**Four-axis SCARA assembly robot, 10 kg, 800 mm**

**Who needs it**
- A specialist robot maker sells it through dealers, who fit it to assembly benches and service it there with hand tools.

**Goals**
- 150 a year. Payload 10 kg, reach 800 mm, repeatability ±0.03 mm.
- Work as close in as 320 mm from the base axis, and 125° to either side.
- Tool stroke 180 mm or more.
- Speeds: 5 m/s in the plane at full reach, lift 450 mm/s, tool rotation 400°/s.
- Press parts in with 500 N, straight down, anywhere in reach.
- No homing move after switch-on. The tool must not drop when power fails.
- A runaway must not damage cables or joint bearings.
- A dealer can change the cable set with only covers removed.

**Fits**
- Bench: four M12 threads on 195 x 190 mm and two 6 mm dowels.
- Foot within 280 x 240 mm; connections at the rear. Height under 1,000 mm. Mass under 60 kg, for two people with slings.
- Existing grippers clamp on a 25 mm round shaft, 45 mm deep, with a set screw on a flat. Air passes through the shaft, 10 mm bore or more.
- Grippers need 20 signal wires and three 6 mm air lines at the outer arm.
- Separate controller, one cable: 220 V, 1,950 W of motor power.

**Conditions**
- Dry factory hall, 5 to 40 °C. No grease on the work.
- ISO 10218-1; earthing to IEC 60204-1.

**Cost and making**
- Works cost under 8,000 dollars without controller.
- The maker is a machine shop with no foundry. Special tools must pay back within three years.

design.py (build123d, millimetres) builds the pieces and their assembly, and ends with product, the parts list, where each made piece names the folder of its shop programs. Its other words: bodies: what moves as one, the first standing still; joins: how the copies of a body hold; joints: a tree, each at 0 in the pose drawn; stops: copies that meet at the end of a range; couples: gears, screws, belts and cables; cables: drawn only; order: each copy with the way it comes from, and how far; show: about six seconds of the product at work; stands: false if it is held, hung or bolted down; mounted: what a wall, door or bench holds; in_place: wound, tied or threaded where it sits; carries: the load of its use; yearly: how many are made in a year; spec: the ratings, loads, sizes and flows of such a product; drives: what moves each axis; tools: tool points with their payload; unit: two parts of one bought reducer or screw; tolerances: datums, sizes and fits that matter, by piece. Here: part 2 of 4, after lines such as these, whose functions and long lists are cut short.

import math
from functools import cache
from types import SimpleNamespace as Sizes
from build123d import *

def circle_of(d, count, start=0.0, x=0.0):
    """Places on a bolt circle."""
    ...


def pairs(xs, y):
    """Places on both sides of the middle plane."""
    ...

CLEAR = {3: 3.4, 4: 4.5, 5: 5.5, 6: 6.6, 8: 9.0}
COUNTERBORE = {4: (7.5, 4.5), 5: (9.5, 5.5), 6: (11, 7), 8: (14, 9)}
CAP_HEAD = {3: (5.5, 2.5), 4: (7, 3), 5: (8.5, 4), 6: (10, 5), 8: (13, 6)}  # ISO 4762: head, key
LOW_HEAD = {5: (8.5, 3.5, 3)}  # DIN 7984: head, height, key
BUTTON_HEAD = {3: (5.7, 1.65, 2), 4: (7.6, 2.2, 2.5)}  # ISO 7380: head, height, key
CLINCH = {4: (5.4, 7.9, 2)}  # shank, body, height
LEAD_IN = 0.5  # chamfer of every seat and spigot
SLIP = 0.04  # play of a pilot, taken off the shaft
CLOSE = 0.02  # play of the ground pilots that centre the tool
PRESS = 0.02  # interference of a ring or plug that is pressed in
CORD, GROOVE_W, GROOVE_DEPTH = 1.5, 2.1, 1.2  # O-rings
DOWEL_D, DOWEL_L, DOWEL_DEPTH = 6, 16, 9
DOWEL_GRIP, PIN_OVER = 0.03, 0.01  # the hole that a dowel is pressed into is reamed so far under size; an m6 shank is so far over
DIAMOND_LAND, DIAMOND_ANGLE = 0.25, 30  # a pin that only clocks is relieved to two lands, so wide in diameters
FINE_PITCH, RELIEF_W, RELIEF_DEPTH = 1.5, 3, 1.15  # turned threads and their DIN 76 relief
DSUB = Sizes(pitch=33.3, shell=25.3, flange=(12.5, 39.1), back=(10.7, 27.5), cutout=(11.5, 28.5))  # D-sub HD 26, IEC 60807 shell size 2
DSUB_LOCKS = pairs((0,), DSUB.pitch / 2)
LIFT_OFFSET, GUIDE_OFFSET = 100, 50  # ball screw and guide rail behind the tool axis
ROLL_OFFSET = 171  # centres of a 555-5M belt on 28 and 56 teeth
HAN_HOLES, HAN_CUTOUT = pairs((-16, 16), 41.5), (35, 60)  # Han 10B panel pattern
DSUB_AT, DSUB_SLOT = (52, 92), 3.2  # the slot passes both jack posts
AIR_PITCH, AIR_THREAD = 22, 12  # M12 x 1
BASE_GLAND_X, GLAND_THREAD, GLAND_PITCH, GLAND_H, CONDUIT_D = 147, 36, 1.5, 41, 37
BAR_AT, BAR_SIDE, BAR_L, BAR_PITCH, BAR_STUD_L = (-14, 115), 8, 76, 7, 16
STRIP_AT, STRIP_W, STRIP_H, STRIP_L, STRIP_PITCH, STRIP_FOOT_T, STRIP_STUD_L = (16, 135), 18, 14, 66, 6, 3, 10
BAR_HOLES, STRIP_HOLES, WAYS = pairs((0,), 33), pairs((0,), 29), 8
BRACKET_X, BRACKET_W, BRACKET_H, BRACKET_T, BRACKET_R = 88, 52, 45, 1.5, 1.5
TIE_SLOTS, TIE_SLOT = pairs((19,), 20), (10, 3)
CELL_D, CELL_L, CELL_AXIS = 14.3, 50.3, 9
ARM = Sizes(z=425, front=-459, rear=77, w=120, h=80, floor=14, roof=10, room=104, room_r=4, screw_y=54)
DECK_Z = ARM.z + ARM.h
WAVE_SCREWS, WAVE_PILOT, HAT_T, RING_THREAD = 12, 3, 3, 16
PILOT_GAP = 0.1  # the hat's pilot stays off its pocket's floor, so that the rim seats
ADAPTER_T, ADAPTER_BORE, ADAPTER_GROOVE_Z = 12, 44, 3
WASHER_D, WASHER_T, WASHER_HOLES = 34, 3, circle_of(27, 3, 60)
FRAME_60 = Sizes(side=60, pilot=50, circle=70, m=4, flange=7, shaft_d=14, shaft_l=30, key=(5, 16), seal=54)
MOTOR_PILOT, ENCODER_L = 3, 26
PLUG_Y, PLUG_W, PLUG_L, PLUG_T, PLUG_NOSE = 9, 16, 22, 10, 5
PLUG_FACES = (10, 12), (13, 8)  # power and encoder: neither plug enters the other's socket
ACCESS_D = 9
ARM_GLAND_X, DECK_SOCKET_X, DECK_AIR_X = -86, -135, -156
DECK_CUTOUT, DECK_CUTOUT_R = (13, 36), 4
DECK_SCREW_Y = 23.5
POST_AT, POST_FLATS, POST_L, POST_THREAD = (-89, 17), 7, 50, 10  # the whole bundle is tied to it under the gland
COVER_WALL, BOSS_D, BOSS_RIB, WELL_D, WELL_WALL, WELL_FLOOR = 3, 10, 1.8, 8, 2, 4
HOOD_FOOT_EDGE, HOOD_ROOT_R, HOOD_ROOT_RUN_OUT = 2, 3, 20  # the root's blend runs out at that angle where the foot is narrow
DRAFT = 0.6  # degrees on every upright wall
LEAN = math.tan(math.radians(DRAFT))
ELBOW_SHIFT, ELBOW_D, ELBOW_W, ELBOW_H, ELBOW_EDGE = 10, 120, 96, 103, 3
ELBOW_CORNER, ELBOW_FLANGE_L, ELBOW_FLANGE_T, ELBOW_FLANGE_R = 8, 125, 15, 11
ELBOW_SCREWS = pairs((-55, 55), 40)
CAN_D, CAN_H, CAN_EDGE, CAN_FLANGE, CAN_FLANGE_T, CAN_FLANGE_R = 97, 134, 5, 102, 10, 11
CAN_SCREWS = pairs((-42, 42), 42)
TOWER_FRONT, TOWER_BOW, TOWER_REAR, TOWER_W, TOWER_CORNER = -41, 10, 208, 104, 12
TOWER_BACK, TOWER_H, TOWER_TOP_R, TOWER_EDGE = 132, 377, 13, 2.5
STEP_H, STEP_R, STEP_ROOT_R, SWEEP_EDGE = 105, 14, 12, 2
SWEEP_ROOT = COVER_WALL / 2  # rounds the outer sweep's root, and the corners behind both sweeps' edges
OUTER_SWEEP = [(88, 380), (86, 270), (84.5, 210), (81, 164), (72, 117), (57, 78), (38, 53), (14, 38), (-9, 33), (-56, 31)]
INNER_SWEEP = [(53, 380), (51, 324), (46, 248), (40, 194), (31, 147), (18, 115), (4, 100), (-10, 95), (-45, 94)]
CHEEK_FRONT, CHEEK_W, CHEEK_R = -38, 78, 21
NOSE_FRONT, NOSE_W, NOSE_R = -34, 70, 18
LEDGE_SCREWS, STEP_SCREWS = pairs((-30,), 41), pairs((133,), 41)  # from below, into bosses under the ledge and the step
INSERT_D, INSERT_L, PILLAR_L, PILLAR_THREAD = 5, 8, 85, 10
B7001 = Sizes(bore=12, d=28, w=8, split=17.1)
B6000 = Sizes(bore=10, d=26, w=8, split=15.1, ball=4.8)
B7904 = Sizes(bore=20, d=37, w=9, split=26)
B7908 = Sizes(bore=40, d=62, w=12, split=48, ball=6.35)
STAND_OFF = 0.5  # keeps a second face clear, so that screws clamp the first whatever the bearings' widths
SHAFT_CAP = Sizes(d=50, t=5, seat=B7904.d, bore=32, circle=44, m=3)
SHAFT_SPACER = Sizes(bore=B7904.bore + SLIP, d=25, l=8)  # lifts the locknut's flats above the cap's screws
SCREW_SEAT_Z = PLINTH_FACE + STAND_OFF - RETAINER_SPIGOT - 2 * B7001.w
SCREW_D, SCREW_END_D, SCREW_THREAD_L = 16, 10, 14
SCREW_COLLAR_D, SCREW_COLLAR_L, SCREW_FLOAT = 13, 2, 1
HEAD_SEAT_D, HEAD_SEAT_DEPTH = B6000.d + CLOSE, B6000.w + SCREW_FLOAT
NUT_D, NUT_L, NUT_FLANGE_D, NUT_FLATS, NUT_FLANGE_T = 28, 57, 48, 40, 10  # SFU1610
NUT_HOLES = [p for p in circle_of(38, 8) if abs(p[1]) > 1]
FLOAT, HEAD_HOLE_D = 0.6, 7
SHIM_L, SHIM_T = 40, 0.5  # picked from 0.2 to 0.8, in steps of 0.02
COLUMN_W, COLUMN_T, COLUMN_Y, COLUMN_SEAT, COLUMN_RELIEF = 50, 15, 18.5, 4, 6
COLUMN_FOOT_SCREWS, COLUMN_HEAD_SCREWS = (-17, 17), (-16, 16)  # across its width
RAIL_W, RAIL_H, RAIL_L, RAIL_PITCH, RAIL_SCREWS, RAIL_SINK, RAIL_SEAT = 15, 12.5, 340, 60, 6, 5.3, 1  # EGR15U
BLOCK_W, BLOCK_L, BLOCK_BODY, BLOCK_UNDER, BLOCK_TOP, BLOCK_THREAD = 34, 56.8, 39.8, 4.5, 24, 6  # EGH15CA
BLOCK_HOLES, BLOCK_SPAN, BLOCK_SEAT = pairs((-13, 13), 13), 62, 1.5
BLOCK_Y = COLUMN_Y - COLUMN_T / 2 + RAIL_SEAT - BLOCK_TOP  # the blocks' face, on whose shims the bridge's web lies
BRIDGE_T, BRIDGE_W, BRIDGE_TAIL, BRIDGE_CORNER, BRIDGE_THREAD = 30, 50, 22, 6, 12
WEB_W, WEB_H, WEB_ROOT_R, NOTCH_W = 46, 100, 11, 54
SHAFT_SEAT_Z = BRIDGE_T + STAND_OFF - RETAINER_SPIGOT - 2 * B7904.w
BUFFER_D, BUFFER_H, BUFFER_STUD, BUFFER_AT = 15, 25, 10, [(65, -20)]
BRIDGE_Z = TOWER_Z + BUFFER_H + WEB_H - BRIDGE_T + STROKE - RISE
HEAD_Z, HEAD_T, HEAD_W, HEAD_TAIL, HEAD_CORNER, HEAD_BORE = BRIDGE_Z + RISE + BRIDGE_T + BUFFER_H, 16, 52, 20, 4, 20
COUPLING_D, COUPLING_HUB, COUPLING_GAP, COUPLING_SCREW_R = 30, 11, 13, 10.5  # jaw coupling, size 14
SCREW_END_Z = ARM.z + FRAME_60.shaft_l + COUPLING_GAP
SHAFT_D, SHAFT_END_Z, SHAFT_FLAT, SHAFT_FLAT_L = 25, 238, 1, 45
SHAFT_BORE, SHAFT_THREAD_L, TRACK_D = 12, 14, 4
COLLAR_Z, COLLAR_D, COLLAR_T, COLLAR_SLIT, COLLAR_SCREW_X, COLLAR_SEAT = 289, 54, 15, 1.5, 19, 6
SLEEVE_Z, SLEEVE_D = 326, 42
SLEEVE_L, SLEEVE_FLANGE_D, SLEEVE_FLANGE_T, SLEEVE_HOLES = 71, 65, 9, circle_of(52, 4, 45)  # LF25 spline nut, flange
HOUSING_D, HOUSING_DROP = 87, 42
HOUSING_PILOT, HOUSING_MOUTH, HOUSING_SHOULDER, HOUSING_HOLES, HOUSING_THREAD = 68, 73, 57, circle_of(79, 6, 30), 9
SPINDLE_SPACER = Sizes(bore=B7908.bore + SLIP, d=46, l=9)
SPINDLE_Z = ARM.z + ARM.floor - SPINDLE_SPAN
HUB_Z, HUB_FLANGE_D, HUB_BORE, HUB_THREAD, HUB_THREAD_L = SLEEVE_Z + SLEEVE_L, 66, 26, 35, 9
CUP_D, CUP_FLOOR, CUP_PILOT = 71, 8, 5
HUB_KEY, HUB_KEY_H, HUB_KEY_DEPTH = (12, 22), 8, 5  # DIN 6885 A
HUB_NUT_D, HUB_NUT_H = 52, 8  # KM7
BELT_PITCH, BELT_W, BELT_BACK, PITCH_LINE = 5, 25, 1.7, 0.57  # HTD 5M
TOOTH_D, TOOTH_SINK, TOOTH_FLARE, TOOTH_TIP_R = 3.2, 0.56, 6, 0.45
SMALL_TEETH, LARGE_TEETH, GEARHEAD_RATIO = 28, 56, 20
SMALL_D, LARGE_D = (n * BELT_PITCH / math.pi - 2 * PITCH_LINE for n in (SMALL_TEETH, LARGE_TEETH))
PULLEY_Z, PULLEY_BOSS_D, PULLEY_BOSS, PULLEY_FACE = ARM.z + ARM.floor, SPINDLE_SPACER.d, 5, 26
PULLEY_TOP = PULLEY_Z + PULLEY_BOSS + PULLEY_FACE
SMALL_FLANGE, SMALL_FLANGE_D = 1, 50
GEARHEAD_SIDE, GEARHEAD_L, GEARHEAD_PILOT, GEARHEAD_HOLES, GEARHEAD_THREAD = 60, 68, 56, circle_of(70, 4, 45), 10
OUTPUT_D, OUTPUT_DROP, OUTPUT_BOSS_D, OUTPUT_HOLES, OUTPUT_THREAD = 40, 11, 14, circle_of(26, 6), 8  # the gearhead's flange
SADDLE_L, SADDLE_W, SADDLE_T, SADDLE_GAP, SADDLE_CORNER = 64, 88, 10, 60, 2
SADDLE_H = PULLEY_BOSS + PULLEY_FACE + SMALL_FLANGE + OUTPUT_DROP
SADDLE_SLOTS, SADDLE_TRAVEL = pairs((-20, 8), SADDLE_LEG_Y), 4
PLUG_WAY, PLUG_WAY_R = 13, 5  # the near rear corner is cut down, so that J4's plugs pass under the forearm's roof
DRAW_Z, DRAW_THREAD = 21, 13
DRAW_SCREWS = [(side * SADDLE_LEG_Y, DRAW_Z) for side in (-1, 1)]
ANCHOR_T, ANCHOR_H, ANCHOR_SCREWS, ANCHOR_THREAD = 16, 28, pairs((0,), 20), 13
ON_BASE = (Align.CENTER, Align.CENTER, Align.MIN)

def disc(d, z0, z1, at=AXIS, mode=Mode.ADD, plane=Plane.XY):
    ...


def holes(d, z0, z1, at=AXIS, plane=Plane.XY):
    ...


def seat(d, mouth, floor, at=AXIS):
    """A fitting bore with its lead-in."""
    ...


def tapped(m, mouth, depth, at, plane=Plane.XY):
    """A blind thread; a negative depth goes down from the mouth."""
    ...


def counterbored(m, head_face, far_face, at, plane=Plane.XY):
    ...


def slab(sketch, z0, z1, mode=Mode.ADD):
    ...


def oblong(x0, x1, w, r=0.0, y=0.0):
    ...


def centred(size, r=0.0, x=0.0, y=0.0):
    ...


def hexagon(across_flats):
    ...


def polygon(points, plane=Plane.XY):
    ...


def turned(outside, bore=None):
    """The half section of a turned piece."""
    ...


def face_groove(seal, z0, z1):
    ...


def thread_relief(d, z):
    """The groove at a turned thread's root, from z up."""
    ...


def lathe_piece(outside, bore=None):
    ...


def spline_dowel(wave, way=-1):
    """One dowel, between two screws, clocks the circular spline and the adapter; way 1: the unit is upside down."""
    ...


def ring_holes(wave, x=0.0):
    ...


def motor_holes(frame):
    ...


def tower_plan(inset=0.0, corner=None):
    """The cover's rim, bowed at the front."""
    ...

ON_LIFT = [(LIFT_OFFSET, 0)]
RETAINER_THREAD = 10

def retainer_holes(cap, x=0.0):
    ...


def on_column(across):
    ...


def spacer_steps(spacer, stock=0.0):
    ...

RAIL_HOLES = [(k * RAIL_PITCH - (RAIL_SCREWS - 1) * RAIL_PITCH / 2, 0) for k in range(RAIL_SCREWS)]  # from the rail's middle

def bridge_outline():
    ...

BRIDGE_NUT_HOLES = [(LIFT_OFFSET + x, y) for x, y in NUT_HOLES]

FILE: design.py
# the web is drawn from the near side: x, z, and depths toward -y
WEB_FOOT, WEB_FACE, WEB_SEAT = BRIDGE_T - WEB_H, -BLOCK_Y - BLOCK_SEAT, SHIM_T - BLOCK_Y
BLOCK_HEIGHTS = [BRIDGE_T - WEB_H / 2 + side * BLOCK_SPAN / 2 for side in (-1, 1)]
WEB_HOLES = [(GUIDE_OFFSET + x, z + dz) for z in BLOCK_HEIGHTS for x, dz in BLOCK_HOLES]


def web_outline():
    reach = WEB_W / 2 + WEB_ROOT_R + 1
    with BuildSketch() as s:
        add(centred((WEB_W, WEB_H), 0, GUIDE_OFFSET, WEB_FOOT + WEB_H / 2))
        add(centred((2 * reach, BRIDGE_T), 0, GUIDE_OFFSET, BRIDGE_T / 2))
        fillet([v for v in s.vertices() if abs(v.Y) < 0.01 and abs(v.X - GUIDE_OFFSET) < WEB_W / 2 + 0.01], WEB_ROOT_R)
    return s.sketch


def make_bridge():
    """Two eyes, for the shaft and the ball nut, on a web that passes the column and lies on the guide blocks."""
    with BuildPart() as p:
        slab(bridge_outline(), 0, BRIDGE_T)
        extrude(Plane.XZ.offset(WEB_FACE) * web_outline(), BRIDGE_W / 2 - WEB_FACE, dir=(0, -1, 0))
        for width, depth in ((NOTCH_W, WEB_FACE), (BLOCK_W + FLOAT, WEB_SEAT)):
            slab(centred((width, BRIDGE_W), 0, GUIDE_OFFSET, BRIDGE_W / 2 - depth), WEB_FOOT, BRIDGE_T, Mode.SUBTRACT)
        counterbored(4, BRIDGE_W / 2, WEB_SEAT, WEB_HOLES, Plane.XZ)
        seat(B7904.d, BRIDGE_T, SHAFT_SEAT_Z)
        holes(SHAFT_CAP.bore, 0, SHAFT_SEAT_Z)
        tapped(SHAFT_CAP.m, BRIDGE_T, -RETAINER_THREAD, retainer_holes(SHAFT_CAP))
        seat(NUT_D + FLOAT, BRIDGE_T, 0, ON_LIFT)
        tapped(5, BRIDGE_T, -BRIDGE_THREAD, BRIDGE_NUT_HOLES)
    return p.part


def shim_outline():
    return centred((SHIM_L, BLOCK_W), 1)


def make_block_shim():
    with BuildPart() as p:
        slab(shim_outline(), 0, SHIM_T)
        holes(CLEAR[4], 0, SHIM_T, BLOCK_HOLES)
    return p.part


def head_outline():
    return oblong(GUIDE_OFFSET - COLUMN_W / 2, LIFT_OFFSET + HEAD_TAIL, HEAD_W, HEAD_CORNER)


def make_head_plate():
    with BuildPart() as p:
        slab(head_outline(), 0, HEAD_T)
        counterbored(6, HEAD_T, 0, on_column(COLUMN_HEAD_SCREWS))
        holes(HEAD_HOLE_D, 0, HEAD_T, on_column(COLUMN_HEAD_SCREWS))
        holes(4, 0, HEAD_T, BUFFER_AT)
        seat(HEAD_SEAT_D, 0, HEAD_SEAT_DEPTH, ON_LIFT)
        holes(HEAD_BORE, 0, HEAD_T, ON_LIFT)
    return p.part


# ================================================================ roll
def housing_steps():
    """From the forearm's underside."""
    low, top = SPINDLE_Z - ARM.z, ARM.floor
    outside = [(HOUSING_D, -HOUSING_DROP, 0), (HOUSING_PILOT - SLIP, 0, top)]
    bore = [(HOUSING_MOUTH, -HOUSING_DROP, low + 0.5), (B7908.d, low + 0.5, low + B7908.w),
            (HOUSING_SHOULDER, low + B7908.w, top - B7908.w), (B7908.d, top - B7908.w, top)]
    return outside, bore


def make_spindle_housing():
    with BuildPart() as p:
        revolve(turned(*housing_steps()), Axis.Z)
        tapped(4, 0, -HOUSING_THREAD, HOUSING_HOLES)
    return p.part


HUB_SHOULDER, HUB_SEAT_END, HUB_NECK = SPINDLE_Z - HUB_Z, PULLEY_Z - STAND_OFF - HUB_Z, PULLEY_TOP - RELIEF_W + 1 - HUB_Z
HUB_L, HUB_KEY_Z = HUB_NECK + RELIEF_W + HUB_THREAD_L, (HUB_SEAT_END + HUB_NECK) / 2
HUB_STEPS = ([(HUB_FLANGE_D - CLOSE, 0, HUB_SHOULDER - STAND_OFF), (SPINDLE_SPACER.d, HUB_SHOULDER - STAND_OFF, HUB_SHOULDER),
              (B7908.bore + PRESS / 2, HUB_SHOULDER, HUB_SEAT_END), (B7908.bore - SLIP, HUB_SEAT_END, HUB_NECK), (HUB_THREAD, HUB_NECK, HUB_L)],
             [(HUB_BORE, 0, HUB_L)])
HUB_KEY_FLOOR = Plane.XZ.offset(B7908.bore / 2 - HUB_KEY_DEPTH)


def hub_key_outline():
    with BuildSketch() as s:
        with Locations((0, HUB_KEY_Z)):
            SlotOverall(*HUB_KEY[::-1], rotation=90)
    return s.sketch


def make_spindle_hub():
    with BuildPart() as p:
        revolve(turned(*HUB_STEPS), Axis.Z)
        thread_relief(HUB_THREAD, HUB_NECK)
        extrude(HUB_KEY_FLOOR * hub_key_outline(), HUB_KEY_H, dir=(0, -1, 0), mode=Mode.SUBTRACT)
        holes(5, 0, HUB_SHOULDER, SLEEVE_HOLES)
    return p.part


CUP_L = CUP_FLOOR + SLEEVE_FLANGE_T + CUP_PILOT


def cup_steps(stock=0.0):
    return [(CUP_D, 0, CUP_L)], [(SLEEVE_D - 2 * stock, 0, CUP_FLOOR), (HUB_FLANGE_D - 2 * stock, CUP_FLOOR, CUP_L)]


def make_nut_carrier():
    with BuildPart() as p:
        revolve(turned(*cup_steps()), Axis.Z)
        holes(CLEAR[5], 0, CUP_FLOOR, SLEEVE_HOLES)
    return p.part


def make_spindle_spacer():
    return lathe_piece(*spacer_steps(SPINDLE_SPACER))


def saddle_slot(x, y, w=CLEAR[5]):
    with BuildSketch() as s:
        with Locations((x, y)):
            SlotCenterToCenter(SADDLE_TRAVEL, w)
    return s.sketch


def plug_way():
    return centred((2 * PLUG_WAY, 2 * PLUG_WAY), PLUG_WAY_R, SADDLE_L / 2, -SADDLE_W / 2)


def make_roll_bracket():
    with BuildPart() as p:
        slab(centred((SADDLE_L, SADDLE_W), SADDLE_CORNER), 0, SADDLE_H)
        slab(centred((SADDLE_L, SADDLE_GAP)), 0, SADDLE_H - SADDLE_T, Mode.SUBTRACT)
        slab(plug_way(), SADDLE_H - SADDLE_T, SADDLE_H, Mode.SUBTRACT)
        seat(GEARHEAD_PILOT, SADDLE_H, 0)
        counterbored(5, SADDLE_H - SADDLE_T, SADDLE_H, GEARHEAD_HOLES)
        for x, y in SADDLE_SLOTS:  # the belt is tensioned in these
            slab(saddle_slot(x, y), 0, SADDLE_H, Mode.SUBTRACT)
            slab(saddle_slot(x, y, COUNTERBORE[5][0]), SADDLE_H - COUNTERBORE[5][1], SADDLE_H, Mode.SUBTRACT)
        tapped(5, SADDLE_L / 2, -DRAW_THREAD, DRAW_SCREWS, Plane.YZ)
    return p.part


def anchor_outline():
    return centred((ANCHOR_T, SADDLE_W), SADDLE_CORNER)


def make_tension_block():
    with BuildPart() as p:
        slab(anchor_outline(), 0, ANCHOR_H)
        tapped(5, 0, ANCHOR_THREAD, ANCHOR_SCREWS)
        holes(CLEAR[5], -ANCHOR_T / 2, ANCHOR_T / 2, DRAW_SCREWS, Plane.YZ)
    return p.part


COLLAR_STEPS = [(COLLAR_D, 0, COLLAR_T)], [(SHAFT_D, 0, COLLAR_T)]
COLLAR_SCREW = [(COLLAR_SCREW_X, COLLAR_T / 2)]


def make_shaft_collar():
    with BuildPart() as p:
        revolve(turned(*COLLAR_STEPS), Axis.Z)
        slab(oblong(0, COLLAR_D, COLLAR_SLIT), 0, COLLAR_T, Mode.SUBTRACT)
        holes(COUNTERBORE[5][0], COLLAR_SEAT, COLLAR_D, COLLAR_SCREW, Plane.XZ)
        holes(CLEAR[5], 0, COLLAR_SEAT, COLLAR_SCREW, Plane.XZ)
        holes(5, -COLLAR_D, 0, COLLAR_SCREW, Plane.XZ)
    return p.part


# ================================================================ covers
def drafted(sketch, z0, z1, mode=Mode.ADD):
    """The sketch at z0, drawn in by the draft toward z1."""
    extrude(Pos(0, 0, z0) * sketch, abs(z1 - z0), dir=(0, 0, math.copysign(1, z1 - z0)), taper=DRAFT, mode=mode)


def cones(d, z0, z1, at, mode=Mode.ADD):
    """Bosses and wells of that diameter at z0, which widen by the draft toward z1."""
    with Locations(*[Pos(x, y, z0) * Rot(180 * (z1 < z0), 0, 0) for x, y in at]):
        Cone(d / 2, d / 2 + LEAN * abs(z1 - z0), abs(z1 - z0), align=ON_BASE, mode=mode)


def sweep_line(points, wall):
    """One of the tower's sweeps, or the line that lies a wall inside it."""
    curve = Edge.make_spline([Vector(*p) for p in points])
    return [tuple(Vector(*p) + curve.tangent_at(Vector(*p)).rotate(Axis.Z, 90) * wall)[:2] for p in points]


def swept_side(sweep, wall, corners):
    """A side view that is bounded in front by one of the tower's sweeps."""
    line = sweep_line(sweep, wall)
    with BuildSketch(Plane.XZ) as s:
        with BuildLine():
            Spline(*line)
            Polyline(line[-1], (line[-1][0], 0), *corners, line[0])
        make_face()
    return s.sketch


def tower_trunk(wall):
    """The L-shaped full-width part, outside or, with a wall, inside."""
    rear, back, step, top = TOWER_REAR - wall + 0.1, TOWER_BACK - wall, STEP_H - wall, TOWER_H - wall
    corners = [(rear, 0), (rear - LEAN * step, step), (back - LEAN * step, step), (back - LEAN * (TOWER_H + 5), TOWER_H + 5)]
    with BuildPart() as p:
        extrude(Pos(0, TOWER_W, 0) * swept_side(OUTER_SWEEP, wall, corners), 2 * TOWER_W, dir=(0, -1, 0))
        for corner, r in ((corners[1], STEP_R - wall), (corners[2], STEP_ROOT_R + wall)):
            fillet([e for e in p.edges().filter_by(Axis.Y) if math.dist((e.center().X, e.center().Z), corner) < 0.01], r)
        drafted(tower_plan(wall), 0, top, Mode.INTERSECT)
        fillet(p.edges().group_by(Axis.Z)[-1].filter_by(Axis.X), TOWER_TOP_R - wall)
        upright = [e for e in p.edges().filter_by(GeomType.LINE) if e.length > TOWER_H / 2 and abs(e.center().X - back) < 5]
        fillet(upright, TOWER_EDGE - wall / 2)
        fillet(p.faces().filter_by(GeomType.EXTRUSION).edges(), SWEEP_ROOT if wall else SWEEP_EDGE)
    return p.part


def tower_cheeks(wall):
    back = TOWER_BACK - 10
    with BuildPart() as p:
        extrude(swept_side(INNER_SWEEP, wall, [(back, 0), (back, TOWER_H + 5)]), TOWER_W, both=True)
        drafted(oblong(CHEEK_FRONT + wall, TOWER_REAR, CHEEK_W - 2 * wall, CHEEK_R - wall), 0, TOWER_H - wall, Mode.INTERSECT)
        sweep = p.faces().filter_by(GeomType.EXTRUSION).edges()
        fillet([*sweep, *p.edges().group_by(Axis.Z)[-1].filter_by(Axis.X)], SWEEP_ROOT if wall else SWEEP_EDGE)
    return p.part


def tower_nose(wall):
    with BuildPart() as p:
        drafted(oblong(NOSE_FRONT + wall, TOWER_BACK - 10, NOSE_W - 2 * wall, NOSE_R - wall), 0, TOWER_H - wall)
        fillet(p.edges().group_by(Axis.Z)[-1], TOWER_EDGE - wall / 2)
    return p.part


def tower_bodies(wall):
    return [body(wall) for body in (tower_trunk, tower_cheeks, tower_nose)]


def tower_form():
    """The outside. The root of the outer sweep is rounded up to the roof."""
    bodies, level = tower_bodies(0), Plane.XY.offset(TOWER_H - COVER_WALL)
    trunk, cheeks, nose = (split(body, level, Keep.BOTTOM, mode=Mode.PRIVATE) for body in bodies)
    with BuildPart() as roof:
        add(bodies)
        split(bisect_by=level, keep=Keep.TOP)
    with BuildPart() as p:
        add(trunk)
        add(cheeks)
        fillet([e for e in p.edges(Select.NEW) if 1 < e.center().Z < level.origin.Z - 1], SWEEP_ROOT)
        add(nose)
        add(roof.part)
    return p.part


def make_tower_cover():
    bosses = [(LEDGE_SCREWS, 0, OUTER_SWEEP[-1][1] - 2), (STEP_SCREWS, PILLAR_L, STEP_H)]  # places, mouth, end of the cored hole
    with BuildPart() as room:
        for body in tower_bodies(COVER_WALL):
            add(body)
        for places, mouth, end in bosses:
            cones(BOSS_D, mouth, end + STEP_ROOT_R, places, Mode.SUBTRACT)
            for x, y in places:
                rib = Pos(0, 0, mouth + 1) * centred((BOSS_RIB, BOSS_D), 0, x, y + math.copysign(BOSS_D / 2, y))
                extrude(rib, end + STEP_ROOT_R - mouth, dir=(0, 0, 1), taper=-DRAFT, mode=Mode.SUBTRACT)
    with BuildPart() as p:
        add(tower_form())
        add(room.part, mode=Mode.SUBTRACT)
        for places, mouth, end in bosses:
            holes(INSERT_D, mouth, mouth + INSERT_L, places)
            cones(INSERT_D - 0.8, end, mouth, places, Mode.SUBTRACT)
    return p.part


def elbow_plan(inset=0.0):
    with BuildSketch() as s:
        Circle(ELBOW_D / 2 - inset)
        Rectangle(ELBOW_D, ELBOW_W - 2 * inset, mode=Mode.INTERSECT)
        fillet([v for v in s.vertices() if abs(v.Y) > 1], ELBOW_CORNER - inset)
    return s.sketch


def can_plan(inset=0.0):
    with BuildSketch() as s:
        Circle(CAN_D / 2 - inset)
    return s.sketch


def hood_root(hood):
    """The blend between a hood and its foot."""
    top = hood.foot_h + 2 * HOOD_ROOT_R
    flat = centred([size - 2 * (HOOD_FOOT_EDGE + LEAN * hood.foot_h) - LEAD_IN for size in hood.foot], hood.foot_r - HOOD_FOOT_EDGE)
    with BuildPart() as p:
        slab(centred([2 * size for size in hood.foot]), 0, hood.foot_h)
        drafted(hood.plan(), 0, top)
        fillet([e for e in p.edges(Select.NEW) if abs(e.center().Z - hood.foot_h) < 0.01], HOOD_ROOT_R)
        extrude(Pos(0, 0, hood.foot_h) * flat, top - hood.foot_h, dir=(0, 0, 1), taper=HOOD_ROOT_RUN_OUT, mode=Mode.INTERSECT)
    return p.part


def hood_form(hood, wall=0):
    """A hood on a low rectangular foot: its outside with the screws' wells or, with a wall, its room without their bosses."""
    with BuildPart() as p:
        drafted(centred([size - 2 * wall for size in hood.foot], hood.foot_r - wall), 0, hood.foot_h - wall)
        fillet(p.edges().group_by(Axis.Z)[-1], HOOD_FOOT_EDGE - wall / 3)
        drafted(hood.plan(wall), 0, hood.h - wall)
        fillet(p.edges().group_by(Axis.Z)[-1], hood.edge - wall / 2)
        if wall:
            cones(WELL_D + 2 * WELL_WALL, 0, hood.foot_h, hood.screws, Mode.SUBTRACT)
        else:
            add(hood_root(hood))
            cones(WELL_D, WELL_FLOOR, hood.foot_h, hood.screws, Mode.SUBTRACT)
    return p.part


ELBOW_HOOD = Sizes(plan=elbow_plan, h=ELBOW_H, edge=ELBOW_EDGE, foot=(ELBOW_FLANGE_L, ELBOW_W), foot_h=ELBOW_FLANGE_T, foot_r=ELBOW_FLANGE_R, screws=ELBOW_SCREWS)
CAN_HOOD = Sizes(plan=can_plan, h=CAN_H, edge=CAN_EDGE, foot=(CAN_FLANGE, CAN_FLANGE), foot_h=CAN_FLANGE_T, foot_r=CAN_FLANGE_R, screws=CAN_SCREWS)


def hood_cover(hood):
    with BuildPart() as p:
        add(hood_form(hood))
        add(hood_form(hood, COVER_WALL), mode=Mode.SUBTRACT)
        holes(CLEAR[4], 0, WELL_FLOOR, hood.screws)
    return p.part


def make_elbow_cap():
    return hood_cover(ELBOW_HOOD)


def make_lift_motor_cover():
    return hood_cover(CAN_HOOD)


# ================================================================ bought: fasteners, seals, bearings
@cache
def cap_screw(m, length, low=False):
    head, high, key = LOW_HEAD[m] if low else (CAP_HEAD[m][0], m, CAP_HEAD[m][1])
    with BuildPart() as p:
        tip, edge = 0.12 * m, 0.1 * m
        revolve(polygon([(0, -length), (m / 2 - tip, -length), (m / 2, tip - length), (m / 2, 0), (head / 2, 0), (head / 2, high - edge), (head / 2 - edge, high), (0, high)], Plane.XZ), Axis.Z)
        slab(hexagon(key), 0.45 * high, high, Mode.SUBTRACT)
    return p.part


@cache
def button_screw(m, length):
    head, high, key = BUTTON_HEAD[m]
    with BuildPart() as p:
        with BuildSketch(Plane.XZ):
            with BuildLine():
                Polyline((0.21 * head, high), (0, high), (0, -length), (0.38 * m, -length), (m / 2, 0.12 * m - length), (m / 2, 0), (head / 2, 0), (head / 2, 0.15 * high))
                RadiusArc((head / 2, 0.15 * high), (0.21 * head, high), -0.6 * head)
            make_face()
        revolve(axis=Axis.Z)
        slab(hexagon(key), 0.4 * high, high, Mode.SUBTRACT)
    return p.part


def sleeve(d, bore, z0, z1):
    with BuildPart() as p:
        disc(d, z0, z1)
        holes(bore, z0, z1)
    return p.part


def pillar():
    """Hexagon spacer, male above and female below."""
    with BuildPart() as p:
        slab(hexagon(7), 0, PILLAR_L)
        disc(4, PILLAR_L, PILLAR_L + INSERT_L)
        holes(4, 0, PILLAR_THREAD)
    return p.part


def tie_post():
    """Hexagon spacer, female at both ends."""
    with BuildPart() as p:
        slab(hexagon(POST_FLATS), 0, POST_L)
        holes(4, 0, POST_THREAD)
        holes(4, POST_L - POST_THREAD, POST_L)
    return p.part


def post(across_flats, high, stud, socket):
    """Hexagon spacer or jack post, M3: male below and female above."""
    with BuildPart() as p:
        slab(hexagon(across_flats), 0, high)
        disc(3, -stud, 0)
        holes(3, high - socket, high)
    return p.part


def dowel_pin(d, length):
    return lathe_piece([(d, 0, length)])


def diamond_pin(d, length, proud):
    """Round where it is pressed in. The end that stands proud is relieved along x, so that it bears only across."""
    root, land = length - proud - LEAD_IN, DIAMOND_LAND * d / 2
    corner = land + d / 2 * math.tan(math.radians(DIAMOND_ANGLE))
    with BuildPart() as p:
        revolve(turned([(d + PIN_OVER, 0, root), (d - SLIP, root, length)]), Axis.Z)
        for side in (-1, 1):
            relief = [(land, d / 2), (corner, 0), (land, -d / 2), (d, -d / 2), (d, d / 2)]
            slab(polygon([(side * x, side * y) for x, y in relief]), root, length, Mode.SUBTRACT)
    return p.part


def spline_pin(wave):
    """It stands out of the wall equally far on both sides; the diamond end enters the circular spline."""
    d, length = wave.dowel
    return diamond_pin(d, length, (length - wave.web) / 2)


def clinch_nut(m):
    shank, body, high = CLINCH[m]
    with BuildPart() as p:
        disc(body, 0, high)
        disc(shank, -0.9, 0)
        holes(m, -0.9, high)
    return p.part


def hex_nut(m, across_flats, high):
    with BuildPart() as p:
        slab(hexagon(across_flats), 0, high)
        holes(m, 0, high)
    return p.part


def locknut(m, collar, d, high):
    """Bearing locknut: its collar, on z = 0, bears on the inner ring only."""
    with BuildPart() as p:
        disc(collar, 0, high - 7)
        disc(d, high - 7, high)
        slab(centred((d, d - 3)), 0, high, Mode.INTERSECT)
        holes(m, 0, high)
    return p.part


def hub_nut():
    """Slotted for a socket."""
    with BuildPart() as p:
        revolve(turned([(HUB_NUT_D, 0, HUB_NUT_H)], [(HUB_THREAD, 0, HUB_NUT_H)]), Axis.Z)
        with PolarLocations(HUB_NUT_D / 2, 4):
            Box(4, 5, HUB_NUT_H, align=ON_BASE, mode=Mode.SUBTRACT)
    return p.part


def o_ring(bore):
    with BuildPart() as p:
        Torus((bore + CORD) / 2, CORD / 2)
    return p.part


def inner_ring(b):
    return sleeve(b.split, b.bore, 0, b.w)


def outer_ring(b):
    """With its balls and seals."""
    return sleeve(b.d, b.split + 0.1, 0, b.w)


def grooved(b, ring, grow, mode):
    """A ring of a bearing that slides in its seat. The balls, drawn as one band with the outer ring, hold it in the inner ring's groove."""
    with BuildPart() as p:
        add(ring(b))
        with Locations((0, 0, b.w / 2)):
            Torus((b.bore + b.d) / 4, b.ball / 2 + grow, mode=mode)
    return p.part


def key_outline(frame, end):
    """DIN 6885 A key in a shaft along z that ends at that height; it stands toward +x."""
    w, length = frame.key
    with BuildSketch(Plane.YZ.offset(frame.shaft_d / 2 - 0.6 * w)) as s:
        with Locations((0, end - 2 - length / 2)):
            SlotOverall(length, w, rotation=90)
    return s.sketch


def parallel_key(frame):
    with BuildPart() as p:
        extrude(key_outline(frame, 0), frame.key[0], dir=(1, 0, 0))
    return p.part


def keyed_bore(frame, z0, z1):
    holes(frame.shaft_d, z0, z1)
    slab(oblong(0, frame.shaft_d / 2 + 0.4 * frame.key[0] + 0.3, frame.key[0]), z0, z1, Mode.SUBTRACT)

# ================================================================ bought: servo motors (windings and bearings undrawn
def motor_section(frame, relieved=True):
    with BuildSketch() as s:
        RectangleRounded(frame.side, frame.side, 5)
        if relieved:  # room for the screw heads and the driver
            for x, y in motor_holes(frame):
                with Locations((x + math.copysign(10, x), y + math.copysign(10, y))):
                    RectangleRounded(23 + 2 * frame.m, 23 + 2 * frame.m, frame.m + 1, mode=Mode.SUBTRACT)
    return s.sketch


def keyway(size, key, grip=0.0):
    """A plug's nose or its socket; one corner is cut, so that it goes in one way only."""
    x, y = ((side + grip) / 2 for side in size)
    return polygon([(-x, -y), (x, -y), (x, y - key), (x - key, y), (-x, y)])


def d_shell(length, grip=0.0):
    x, y = (8 + grip) / 2, (length + grip) / 2
    return polygon([(-x, -y), (x, 1.5 - y), (x, y - 1.5), (-x, y)])


def plug_nose(plug, grip=0.0):
    return keyway(PLUG_FACES[plug], 3, grip)


def plug_places(motor):
    """Power plug on the case, encoder plug on the encoder; both leads leave toward the shaft."""
    face, case = Plane.YZ.offset(motor.frame.side / 2), motor.length - ENCODER_L - motor.brake
    return face * Pos(-PLUG_Y, PLUG_L / 2 + 2 - case), face * Pos(PLUG_Y, ENCODER_L / 2 - motor.length)


def motor_plug(plug):
    with BuildPart() as p:
        slab(centred((PLUG_W, PLUG_L), 2), 0, PLUG_T)
        chamfer(p.edges().group_by(Axis.Z)[-1], 1)
        slab(plug_nose(plug, PRESS), -PLUG_NOSE, 0)
    return p.part


def motor_stator(motor):
    f, case = motor.frame, motor.length - ENCODER_L - motor.brake
    with BuildPart() as p:
        slab(motor_section(f, False), -f.flange, 0)
        slab(motor_section(f), -case, -f.flange)
        revolve(turned([(f.pilot - SLIP, -1, MOTOR_PILOT)]), Axis.Z)
        holes(CLEAR[f.m], -f.flange, 0, motor_holes(f))
        holes(f.shaft_d + 0.1, -case, MOTOR_PILOT)
        holes(f.side / 2 + 1, 8 - case, -10)
        extrude(plug_places(motor)[0] * plug_nose(0), PLUG_NOSE, dir=(-1, 0, 0), mode=Mode.SUBTRACT)
    return p.part


def motor_rotor(motor):
    f, case = motor.frame, motor.length - ENCODER_L - motor.brake
    with BuildPart() as p:
        revolve(turned([(f.shaft_d, 12 - motor.length, 8.05 - case), (f.side / 2, 8.05 - case, -10.05), (f.shaft_d, -10.05, f.shaft_l)]), Axis.Z)
        if motor.keyed:
            extrude(key_outline(f, f.shaft_l), f.key[0], dir=(1, 0, 0), mode=Mode.SUBTRACT)
            holes(5, f.shaft_l - 12, f.shaft_l)
    return p.part


def motor_brake(motor):
    z = ENCODER_L - motor.length
    with BuildPart() as p:
        slab(motor_section(motor.frame), z, z + motor.brake)
        holes(motor.frame.shaft_d + 0.5, z, z + motor.brake)
    return p.part


def motor_encoder(motor):
    z = -motor.length
    with BuildPart() as p:
        slab(motor_section(motor.frame), z, z + ENCODER_L)
        holes(motor.frame.side * 0.6, z + 3, z + ENCODER_L)
        extrude(plug_places(motor)[1] * plug_nose(1), PLUG_NOSE, dir=(-1, 0, 0), mode=Mode.SUBTRACT)
    return p.part


# ================================================================ bought: strain-wave units (teeth and rollers undrawn
def hat_face(wave):
    """Where the unit bears on the link."""
    return wave.spline_h + wave.ring_h + HAT_T


def circular_spline(wave):
    with BuildPart() as p:
        revolve(turned([(wave.spline_d - SLIP, 0, wave.spline_h)]), Axis.Z)
        holes(wave.generator_d + 2.4, 0, wave.spline_h)
        face_groove(wave.spline_seal, 0, GROOVE_DEPTH)
        holes(wave.m, 0, wave.spline_h, circle_of(wave.spline_circle, WAVE_SCREWS))
        holes(wave.dowel[0], 0, DOWEL_DEPTH, spline_dowel(wave))
    return p.part


def raceway(wave, play):
    r, z0, z1 = wave.race_d / 2 + play, wave.spline_h, wave.spline_h + wave.ring_h
    mid, vee = (z0 + z1) / 2, wave.ring_h / 8
    return [(r, z0), (r, mid - vee), (r + vee, mid), (r, mid + vee), (r, z1)]


def roller_inner_ring(wave):
    line, r = raceway(wave, 0), wave.generator_d / 2 + 3
    top = line[-1][1] - 1
    with BuildPart() as p:
        revolve(polygon([*line[:-1], (line[-1][0], top), (r, top), (r, wave.spline_h)], Plane.XZ), Axis.Z)
    return p.part


def roller_outer_ring(wave):
    line, r = raceway(wave, 0.05), wave.ring_d / 2
    z0, z1 = line[0][1], line[-1][1]
    with BuildPart() as p:
        revolve(polygon([*line, (r, z1), (r, z0 + 1), (r - 1, z0)], Plane.XZ), Axis.Z)
        holes(CLEAR[wave.m], z0, z1, ring_holes(wave))
        holes(CAP_HEAD[wave.m][0] + 0.5, z0, z0 + COUNTERBORE[wave.m][1], ring_holes(wave))
    return p.part


def flexspline(wave):
    r, z, top = wave.generator_d / 2, hat_face(wave), hat_face(wave) + WAVE_PILOT - PILOT_GAP
    rim, pilot, boss = wave.ring_d / 2, (wave.pilot_d - SLIP) / 2, wave.hat_seal / 2 - 3
    with BuildPart() as p:
        revolve(polygon([(r + 0.05, 1), (r + 1, 1), (r + 1, z - HAT_T), (rim, z - HAT_T), (rim, z), (pilot, z), (pilot, top - LEAD_IN),
                         (pilot - LEAD_IN, top), (boss, top), (boss, z - HAT_T + 1), (r + 0.05, z - HAT_T + 1)], Plane.XZ), Axis.Z)
        face_groove(wave.hat_seal, z + WAVE_PILOT - GROOVE_DEPTH, z + WAVE_PILOT)
        holes(CLEAR[wave.m], z - HAT_T, z, ring_holes(wave))
    return p.part


def shaft_end(wave, frame):
    """Height of the motor shaft's end in the unit."""
    return frame.shaft_l - ADAPTER_T - wave.web


def wave_generator(wave, frame):
    end, top = shaft_end(wave, frame), wave.spline_h - 2
    start = end - frame.key[1] - 5
    with BuildPart() as p:
        revolve(turned([(WASHER_D + 2, start, 2), (wave.generator_d, 2, top)]), Axis.Z)
        keyed_bore(frame, start, end)
        holes(WASHER_D + 1, end, top)
        holes(3, end - 8, end, WASHER_HOLES)
    return p.part


# ================================================================ bought: lift and roll
SCREW_JOURNAL_Z = DECK_Z + SCREW_SEAT_Z
SHAFT_JOURNAL_Z = BRIDGE_Z + SHAFT_SEAT_Z


def ball_screw():
    """From its lower end; the ball track is undrawn."""
    thread, shoulder, top = (z - SCREW_END_Z for z in (SCREW_JOURNAL_Z - SCREW_THREAD_L, SCREW_JOURNAL_Z + 2 * B7001.w, HEAD_Z))
    collar = top - SCREW_COLLAR_L
    return lathe_piece([(SCREW_END_D, 0, thread), (B7001.bore, thread, shoulder), (SCREW_D, shoulder, collar), (SCREW_COLLAR_D, collar, top),
                        (B6000.bore, top, top + B6000.w + 2 * LEAD_IN)])


def ball_nut():
    with BuildPart() as p:
        revolve(turned([(NUT_D - SLIP, NUT_FLANGE_T - NUT_L, 0), (NUT_FLANGE_D, 0, NUT_FLANGE_T)]), Axis.Z)
        slab(centred((NUT_FLATS, NUT_FLANGE_D + 2)), -NUT_L, NUT_L, Mode.INTERSECT)
        holes(SCREW_D + 0.1, -NUT_L, NUT_L)
        holes(CLEAR[5], 0, NUT_FLANGE_T, NUT_HOLES)
    return p.part


def rail_section(play=0.0):
    """y across, z up from the rail's foot; the balls run in its waist."""
    half, top = RAIL_W / 2 + play, RAIL_H + play
    side = [(half, 0), (half, 5.5), (half - 2, 7.5), (half - 2, 8.5), (half, 10.5), (half, top)]
    return polygon(side + [(-y, z) for y, z in side[::-1]], Plane.YZ)


def guide_rail():
    with BuildPart() as p:
        extrude(rail_section(), RAIL_L / 2, both=True)
        holes(CLEAR[4], 0, RAIL_H, RAIL_HOLES)
        holes(COUNTERBORE[4][0], RAIL_H - RAIL_SINK, RAIL_H, RAIL_HOLES)
    return p.part


def guide_block():
    """A steel body between two end caps; the preloaded balls are undrawn."""
    with BuildPart() as p:
        slab(centred((BLOCK_BODY, BLOCK_W)), BLOCK_UNDER, BLOCK_TOP)
        slab(centred((BLOCK_L, BLOCK_W - 1)), BLOCK_UNDER, BLOCK_TOP - 0.5)
        extrude(rail_section(SLIP), BLOCK_L / 2, both=True, mode=Mode.SUBTRACT)
        tapped(4, BLOCK_TOP, -BLOCK_THREAD, BLOCK_HOLES)
    return p.part


def lift_buffer():
    return lathe_piece([(4, -BUFFER_STUD, 0), (BUFFER_D, 0, BUFFER_H)])


def jaws(start, count, width):
    """Sectors of the coupling's ring."""
    with BuildSketch() as s:
        for k in range(count):
            turns = [math.radians(start + 360 * k / count + side * width / 2) for side in (-1, 1)]
            add(polygon([(0, 0), *[(COUPLING_D * math.cos(t), COUPLING_D * math.sin(t)) for t in turns]]))
        Circle(COUPLING_D / 2, mode=Mode.INTERSECT)
        Circle(8, mode=Mode.SUBTRACT)
    return s.sketch


COUPLING_SCREW, CLAMP_SEAT = (COUPLING_SCREW_R, COUPLING_HUB / 2), 4


def clamp_slit(screw, z0, z1):
    """A hub's slit, and the M3 screw's hole across it."""
    slab(oblong(0, COUPLING_D, 1), z0, z1, Mode.SUBTRACT)
    holes(6, CLAMP_SEAT, COUPLING_D, [screw], Plane.XZ)
    holes(CLEAR[3], 0, CLAMP_SEAT, [screw], Plane.XZ)
    holes(3, -COUPLING_D, 0, [screw], Plane.XZ)


def coupling_hub(bore):
    with BuildPart() as p:
        disc(COUPLING_D, 0, COUPLING_HUB)
        slab(jaws(60, 3, 36), COUPLING_HUB, COUPLING_HUB + COUPLING_GAP - 1)
        seat(bore, 0, COUPLING_HUB)
        clamp_slit(COUPLING_SCREW, 0, COUPLING_HUB)
    return p.part


def coupling_spider():
    with BuildPart() as p:
        disc(COUPLING_D, 0, COUPLING_GAP)
        slab(jaws(0, 6, 36), 0, COUPLING_GAP, Mode.SUBTRACT)
        holes(8, 0, COUPLING_GAP)
    return p.part


TRACKS = circle_of(SHAFT_D, 2)
SHAFT_SHOULDER = SHAFT_JOURNAL_Z - SHAFT_END_Z
SHAFT_L = SHAFT_SHOULDER + 2 * B7904.w + SHAFT_SPACER.l + SHAFT_THREAD_L - 2


def spline_shaft():
    with BuildPart() as p:
        revolve(turned([(SHAFT_D, 0, SHAFT_SHOULDER), (B7904.bore, SHAFT_SHOULDER, SHAFT_L)], [(SHAFT_BORE, 0, SHAFT_L)]), Axis.Z)
        holes(TRACK_D, 0, SHAFT_SHOULDER, TRACKS)
        slab(centred((SHAFT_D, 2 * SHAFT_FLAT), y=-SHAFT_D / 2), 0, SHAFT_FLAT_L, Mode.SUBTRACT)  # the tool's set screw bears here
    return p.part


def spline_nut():
    flange = SLEEVE_L - SLEEVE_FLANGE_T
    with BuildPart() as p:
        revolve(turned([(SLEEVE_D - CLOSE, 0, flange), (SLEEVE_FLANGE_D, flange, SLEEVE_L)], [(SHAFT_D + 0.1, 0, SLEEVE_L)]), Axis.Z)
        disc(TRACK_D - 0.1, 5, SLEEVE_L - 5, TRACKS)  # the rows of balls
        counterbored(5, SLEEVE_L, flange, SLEEVE_HOLES)
    return p.part


SUN_SCREW = (COUPLING_SCREW_R, GEARHEAD_L - 14)
CARRIER_Z0, CARRIER_Z1 = 6, 34


def gearhead_case():
    """From the mounting face, the motor above it."""
    flange = centred((GEARHEAD_SIDE, GEARHEAD_SIDE), 3)
    with BuildPart() as p:
        revolve(turned([(GEARHEAD_PILOT - SLIP, 3 - OUTPUT_DROP, GEARHEAD_L - 20)]), Axis.Z)
        slab(flange, 0, GEARHEAD_THREAD)
        slab(flange, GEARHEAD_L - 24, GEARHEAD_L)
        holes(OUTPUT_D + 0.1, -OUTPUT_DROP, CARRIER_Z0)
        holes(48, CARRIER_Z0, GEARHEAD_L - 4)
        holes(FRAME_60.pilot, GEARHEAD_L - 4, GEARHEAD_L)
        holes(7, 0, GEARHEAD_SIDE, [SUN_SCREW], Plane.XZ)  # to the input's clamp screw
        holes(5, 0, GEARHEAD_THREAD, GEARHEAD_HOLES)
        holes(4, GEARHEAD_L - 12, GEARHEAD_L, motor_holes(FRAME_60))
    return p.part


def gearhead_carrier():
    """The output flange with both planet stages, whose teeth and rollers are undrawn."""
    with BuildPart() as p:
        revolve(turned([(OUTPUT_BOSS_D - SLIP, -OUTPUT_DROP - 4, -OUTPUT_DROP), (OUTPUT_D, -OUTPUT_DROP, CARRIER_Z0 + 0.05), (47, CARRIER_Z0 + 0.05, CARRIER_Z1)]), Axis.Z)
        holes(11, CARRIER_Z1 - 12, CARRIER_Z1)
        holes(4, -OUTPUT_DROP, OUTPUT_THREAD - OUTPUT_DROP, OUTPUT_HOLES)
    return p.part


def gearhead_sun():
    end = GEARHEAD_L - FRAME_60.shaft_l
    with BuildPart() as p:
        revolve(turned([(10.8, CARRIER_Z1 - 11, CARRIER_Z1 + 1), (COUPLING_D, CARRIER_Z1 + 1, GEARHEAD_L - 6)]), Axis.Z)
        holes(FRAME_60.shaft_d, end, GEARHEAD_L)
        clamp_slit(SUN_SCREW, end, GEARHEAD_L)
    return p.part


def pulley_outline(d, teeth):
    """Hobbed HTD 5M grooves: a round root, flanks that open outward and rounded tips."""
    r, flare = TOOTH_D / 2, math.radians(TOOTH_FLARE)
    root, mouth = (-r * math.sin(flare), r * math.cos(flare)), (r, r * (1 + math.sin(flare)) / math.cos(flare))
    with BuildSketch() as groove:
        with BuildLine():
            ThreePointArc(root, (-r, 0), (root[0], -root[1]))
            Polyline((root[0], -root[1]), (mouth[0], -mouth[1]), mouth, root)
        make_face()
    with BuildSketch() as s:
        Circle(d / 2)
        with PolarLocations(d / 2 - TOOTH_SINK, teeth):
            add(groove.sketch, mode=Mode.SUBTRACT)
        fillet([v for v in s.vertices() if math.hypot(v.X, v.Y) > d / 2 - 0.01], TOOTH_TIP_R)
    return s.sketch


SMALL_HALF = PULLEY_FACE / 2 + SMALL_FLANGE


def small_pulley():
    """From the middle of its face."""
    with BuildPart() as p:
        slab(pulley_outline(SMALL_D, SMALL_TEETH), -PULLEY_FACE / 2, PULLEY_FACE / 2)
        for side in (-1, 1):
            disc(SMALL_FLANGE_D, side * PULLEY_FACE / 2, side * SMALL_HALF)
        seat(OUTPUT_BOSS_D, SMALL_HALF, -SMALL_HALF)
        counterbored(4, -SMALL_HALF, SMALL_HALF, OUTPUT_HOLES)
    return p.part


def large_pulley():
    """Its boss bears on the upper bearing's inner ring; the keyway cuts clean through it."""
    high, key_top = PULLEY_BOSS + PULLEY_FACE, B7908.bore / 2 + HUB_KEY_H - HUB_KEY_DEPTH + 0.3
    with BuildPart() as p:
        disc(PULLEY_BOSS_D, 0, PULLEY_BOSS)
        slab(pulley_outline(LARGE_D, LARGE_TEETH), PULLEY_BOSS, high)
        seat(B7908.bore, 0, high)
        slab(centred((HUB_KEY[0], key_top), y=-key_top / 2), 0, high, Mode.SUBTRACT)
    return p.part


def hub_key():
    with BuildPart() as p:
        extrude(HUB_KEY_FLOOR * hub_key_outline(), HUB_KEY_H, dir=(0, -1, 0))
    return p.part


def belt_loop(grow):
    big, small = LARGE_D / 2 + grow, SMALL_D / 2 + grow
    sin = (big - small) / ROLL_OFFSET
    cos = math.sqrt(1 - sin**2)
    with BuildSketch() as s:
        with BuildLine():
            a = ThreePointArc((big * sin, big * cos), (-big, 0), (big * sin, -big * cos))
            b = ThreePointArc((ROLL_OFFSET + small * sin, -small * cos), (ROLL_OFFSET + small, 0), (ROLL_OFFSET + small * sin, small * cos))
            Line(a @ 1, b @ 0)
            Line(b @ 1, a @ 0)
        make_face()
    return s.sketch


def timing_belt():
    """The teeth that lie in the pulleys are undrawn."""
    lean = math.asin((LARGE_D - SMALL_D) / 2 / ROLL_OFFSET)
    high = LARGE_D / 2 - TOOTH_SINK
    teeth = [(high * math.sin(lean) + run * math.cos(lean), side * (high * math.cos(lean) - run * math.sin(lean)))
             for side in (-1, 1) for run in range(3 * BELT_PITCH, int(ROLL_OFFSET) - 2 * BELT_PITCH, BELT_PITCH)]
    with BuildPart() as p:
        slab(belt_loop(BELT_BACK), 0, BELT_W)
        slab(belt_loop(0), 0, BELT_W, Mode.SUBTRACT)
        disc(TOOTH_D - 0.2, 0, BELT_W, teeth)
    return p.part


# ================================================================ bought: connectors and fittings (each from its panel face)
HAN_W, HAN_L, HAN_FLANGE_L, HAN_H, HAN_HOOD_H, HAN_PIVOT, HAN_PIN = 43, 73, 93, 29, 72, (15, 14), (38, 22)


def han_housing():
    with BuildPart() as p:
        slab(centred((HAN_W, HAN_FLANGE_L), 4), 0, 4)
        slab(centred((HAN_W, HAN_L), 4), 4, HAN_H)
        slab(centred(HAN_CUTOUT, 2), 0, HAN_H, Mode.SUBTRACT)
        holes(CLEAR[4], 0, 4, HAN_HOLES)
        disc(6, -HAN_W / 2 - 3, -HAN_W / 2, [(side * HAN_PIVOT[1], HAN_PIVOT[0]) for side in (-1, 1)], plane=Plane.YZ)
        disc(6, HAN_W / 2, HAN_W / 2 + 3, [(side * HAN_PIVOT[1], HAN_PIVOT[0]) for side in (-1, 1)], plane=Plane.YZ)
    return p.part


HAN_INSERT_DEPTH = 14
HAN_FIELD_DEPTH, HAN_LABEL, HAN_LABELS = 0.6, (25, 18), [(-18, 56), (18, 56)]  # sunk fields in the hood's sides


def han_insert():
    with BuildPart() as p:
        slab(centred(HAN_CUTOUT, 2), 6, HAN_H)
        slab(centred((HAN_CUTOUT[0] - 2, HAN_CUTOUT[1] - 2), 2), -HAN_INSERT_DEPTH, 6)
    return p.part


def han_hood():
    top, half, shoulder = HAN_H + HAN_HOOD_H, HAN_L / 2, HAN_H + 40
    with BuildPart() as p:
        extrude(polygon([(-half, HAN_H), (half, HAN_H), (half, shoulder), (half - 9, top), (9 - half, top), (-half, shoulder)], Plane.YZ), HAN_W / 2, both=True)
        fillet([e for e in p.edges() if e.center().Z > HAN_H + 1 and abs(e.center().X) > 1], 2.5)
        slab(centred(HAN_CUTOUT, 2), HAN_H, top - 16, Mode.SUBTRACT)
        for side in (-1, 1):
            disc(6, side * HAN_W / 2, side * (HAN_W / 2 + 3), [(way * HAN_PIN[1], HAN_PIN[0]) for way in (-1, 1)], plane=Plane.YZ)
            field = polygon([(6 - half, shoulder), (half - 6, shoulder), (half - 13, top - 5), (13 - half, top - 5)], Plane.YZ.offset(side * HAN_W / 2))
            extrude(field, HAN_FIELD_DEPTH, both=True, mode=Mode.SUBTRACT)
            for y, z in HAN_LABELS:
                extrude(Plane.YZ.offset(side * HAN_W / 2) * centred(HAN_LABEL, 1, y, z), HAN_FIELD_DEPTH, both=True, mode=Mode.SUBTRACT)
    return p.part


def han_lever():
    """The upper one: two hooked cheeks, a bar across and a thumb tab."""
    cheek = [(7, 9), (36, 9), (53, 20), (53, 26), (38, 36), (35, 45), (22, 46), (17, 42), (25, 41), (27, 34), (18, 32), (7, 26)]
    with BuildPart() as p:
        for side in (-1, 1):
            extrude(polygon(cheek, Plane.YZ.offset(side * (HAN_W / 2 + 1.25))), 1, both=True)
        extrude(polygon([(50, 19), (53, 20), (53, 26), (50, 27)], Plane.YZ), HAN_W / 2 + 1, both=True)
        extrude(polygon([(52, 21), (67, 15), (68, 18), (52, 25)], Plane.YZ), 12, both=True)
        holes(6, -HAN_W, HAN_W, [HAN_PIVOT[::-1], HAN_PIN[::-1]], Plane.YZ)
    return p.part


DSUB_FLANGE_T, JACK_H, JACK_STUD, LOCK_THREAD = 1, 6, 8, 5


def panel_socket():
    with BuildPart() as p:
        slab(centred(DSUB.flange, 1), 0, DSUB_FLANGE_T)
        slab(d_shell(DSUB.shell), DSUB_FLANGE_T, DSUB_FLANGE_T + JACK_H)
        slab(centred(DSUB.back, 2), -10, 0)
        holes(DSUB_SLOT, 0, DSUB_FLANGE_T, DSUB_LOCKS)
    return p.part


DECK_SOCKET_H, DECK_PLUG_H, LOCK_HEAD_D, LOCK_SEAT = 23, 27, 4, 22


def deck_socket():
    with BuildPart() as p:
        slab(centred((21, 54), 1.5), 0, DECK_SOCKET_H)
        slab(centred((DECK_CUTOUT[0] - 1, DECK_CUTOUT[1] - 1), DECK_CUTOUT_R), -6, 0)
        slab(d_shell(DSUB.shell), DECK_SOCKET_H - JACK_H, DECK_SOCKET_H, Mode.SUBTRACT)
        holes(3, DECK_SOCKET_H - LOCK_THREAD, DECK_SOCKET_H, DSUB_LOCKS)
        holes(CLEAR[3], 0, DECK_SOCKET_H, pairs((0,), DECK_SCREW_Y))
        holes(6, DECK_SOCKET_H - 6, DECK_SOCKET_H, pairs((0,), DECK_SCREW_Y))
    return p.part


def deck_plug():
    with BuildPart() as p:
        extrude(polygon([(-20, 0), (20, 0), (19.5, DECK_PLUG_H), (-19.5, DECK_PLUG_H)], Plane.YZ), 10, both=True)
        fillet(p.edges().group_by(Axis.Z)[-1], 1.5)
        slab(centred((12, 22), 4), DECK_PLUG_H - 3, DECK_PLUG_H, Mode.SUBTRACT)
        slab(d_shell(DSUB.shell, PRESS), -JACK_H, 0)
        holes(DSUB_SLOT, 0, DECK_PLUG_H, DSUB_LOCKS)
        holes(LOCK_HEAD_D + 0.2, LOCK_SEAT, DECK_PLUG_H, DSUB_LOCKS)
    return p.part


def lock_screw():
    """Captive in the plug's hood."""
    with BuildPart() as p:
        disc(3, 1 - LOCK_SEAT - LOCK_THREAD, 0)
        disc(LOCK_HEAD_D, 0, 4)
        slab(hexagon(2), 2, 4, Mode.SUBTRACT)
    return p.part


AIR_TUBE_D, AIR_SHANK = 6, 16


def air_fitting():
    with BuildPart() as p:
        revolve(turned([(AIR_THREAD, -AIR_SHANK, 17), (8, 17, 19), (11, 19, 21)]), Axis.Z)
        slab(hexagon(14), 0, 9)
        holes(AIR_TUBE_D + 0.2, -AIR_SHANK, 21)
    return p.part


GLAND_SHANK, GLAND_BORE, GLAND_SOCKET = 10, 30, 16
GROMMET_HEAD_D, GROMMET_HEAD_T = 34, 2
BUNDLE_D, USER_SLOT, EARTH_SLOT = 22, 0, 5
BUNDLE = circle_of(BUNDLE_D, 10)  # eight leads and two air tubes round the middle air tube
AIR_SLOTS = [BUNDLE[-1], (0, 0), BUNDLE[1]]
LEAD_D, USER_D, EARTH_D, CORE_D, BEND = 6, 7, 2.5, 1.8, 21


def conduit_gland():
    with BuildPart() as p:
        revolve(turned([(GLAND_THREAD, -GLAND_SHANK, 0), (43, 0, 9), (45, 9, 22), (48, 22, GLAND_H - 4)]), Axis.Z)
        with Locations((0, 0, GLAND_H - 4)):
            Cone(23.5, 21, 4, align=ON_BASE)
        holes(GLAND_BORE, -GLAND_SHANK, GLAND_H)
        holes(CONDUIT_D + 0.4, GLAND_H - GLAND_SOCKET, GLAND_H)
    return p.part


def harness_grommet():
    """Grips the leads where they enter the conduit; their pull seats its head on the gland's shank."""
    low = -GLAND_SHANK - GROMMET_HEAD_T
    with BuildPart() as p:
        revolve(turned([(GROMMET_HEAD_D, low, -GLAND_SHANK), (GLAND_BORE + 0.8, -GLAND_SHANK, 2)]), Axis.Z)
        holes(AIR_TUBE_D, low, 2)
        for k, place in enumerate(BUNDLE):
            holes({USER_SLOT: USER_D, EARTH_SLOT: EARTH_D}.get(k, LEAD_D), low, 2, [place])
    return p.part


TIE_W, TIE_T = 4.8, 1.2


def tie_round(corners, head):
    """A cable tie drawn tight round these corners."""
    with BuildPart() as p:
        with BuildSketch():
            add(polygon(corners))
            offset(amount=TIE_T)
            add(centred((8, 5), 1, *head))
            add(polygon(corners), mode=Mode.SUBTRACT)
        extrude(amount=TIE_W / 2, both=True)
    return p.part


def cable_tie():
    """Through the bracket's slots and over J1's two leads; x across, y up from the shelf."""
    half, top = TIE_SLOTS[1][1] - TIE_SLOT[1] / 2, LEAD_D + 1
    return tie_round([(-half, -BRACKET_T), (half, -BRACKET_T), (half, 0), (PLUG_Y + 2, top), (-PLUG_Y - 2, top), (-half, 0)], (0, top + 2.5))


def bundle_tie():
    """Round the bundle and its post, about the gland's axis."""
    x, y, across = POST_AT[0] - ARM_GLAND_X, POST_AT[1], BUNDLE_D + USER_D
    post_corners = [(x + u, y + v) for u, v in circle_of(POST_FLATS / math.cos(math.radians(30)), 6)[:3]]
    return tie_round(post_corners + circle_of(across, 24, 150)[:18], (0, -across / 2 - 2))


def motor_tie():
    """Round the gearhead's upper flange and J4's two leads."""
    half, out = GEARHEAD_SIDE / 2, GEARHEAD_SIDE / 2 + LEAD_D
    return tie_round([(half, -half), (half, half), (-half, half), (-half, -half), (-PLUG_Y - 1, -out), (PLUG_Y + 1, -out)], (0, -out - 2.5))


def ways(pitch):
    """The places of a terminal's ways along it, from the top."""
    return [((WAYS - 1) / 2 - k) * pitch for k in range(WAYS)]


def earth_bar():
    """Each wire goes into a cross hole, under a screw of its own; the screws are one with the bar."""
    with BuildPart() as p:
        slab(centred((BAR_SIDE, BAR_L)), 0, BAR_SIDE)
        disc(5, BAR_SIDE, BAR_SIDE + 3, [(0, y) for y in ways(BAR_PITCH)])
        slab(centred((0.8, BAR_L)), BAR_SIDE + 2, BAR_SIDE + 3, Mode.SUBTRACT)
        holes(4, -BAR_SIDE, BAR_SIDE, [(y, BAR_SIDE / 2) for y in ways(BAR_PITCH)], Plane.YZ)
        holes(CLEAR[4], 0, BAR_SIDE, BAR_HOLES)
    return p.part


def terminal_strip():
    """Two push-in entries to a pole."""
    with BuildPart() as p:
        slab(centred((STRIP_W, STRIP_L), 2), 0, STRIP_FOOT_T)
        slab(centred((STRIP_W, WAYS * STRIP_PITCH)), STRIP_FOOT_T, STRIP_H)
        holes(2.5, STRIP_H / 2, STRIP_H, [(side * STRIP_W / 4, y) for y in ways(STRIP_PITCH) for side in (-1, 1)])
        holes(CLEAR[3], 0, STRIP_FOOT_T, STRIP_HOLES)
    return p.part


LUG_T, LUG_L, SERRATED_T = 0.8, 18, 0.5


def earth_lug():
    with BuildPart() as p:
        disc(8, 0, LUG_T)
        slab(centred((4, LUG_L - 4), y=LUG_L / 2), 0, LUG_T)
        disc(4.5, -LUG_L, 8 - LUG_L, [(0, 2.25)], plane=Plane.XZ)
        holes(4.3, 0, LUG_T)
    return p.part


def blanking_plug():
    return lathe_piece([(ACCESS_D + 2, -1.5, 0), (ACCESS_D + 0.4, 0, 7)])


def cell():
    return lathe_piece([(CELL_D, 0, CELL_L - 1.2), (5.1, CELL_L - 1.2, CELL_L)])
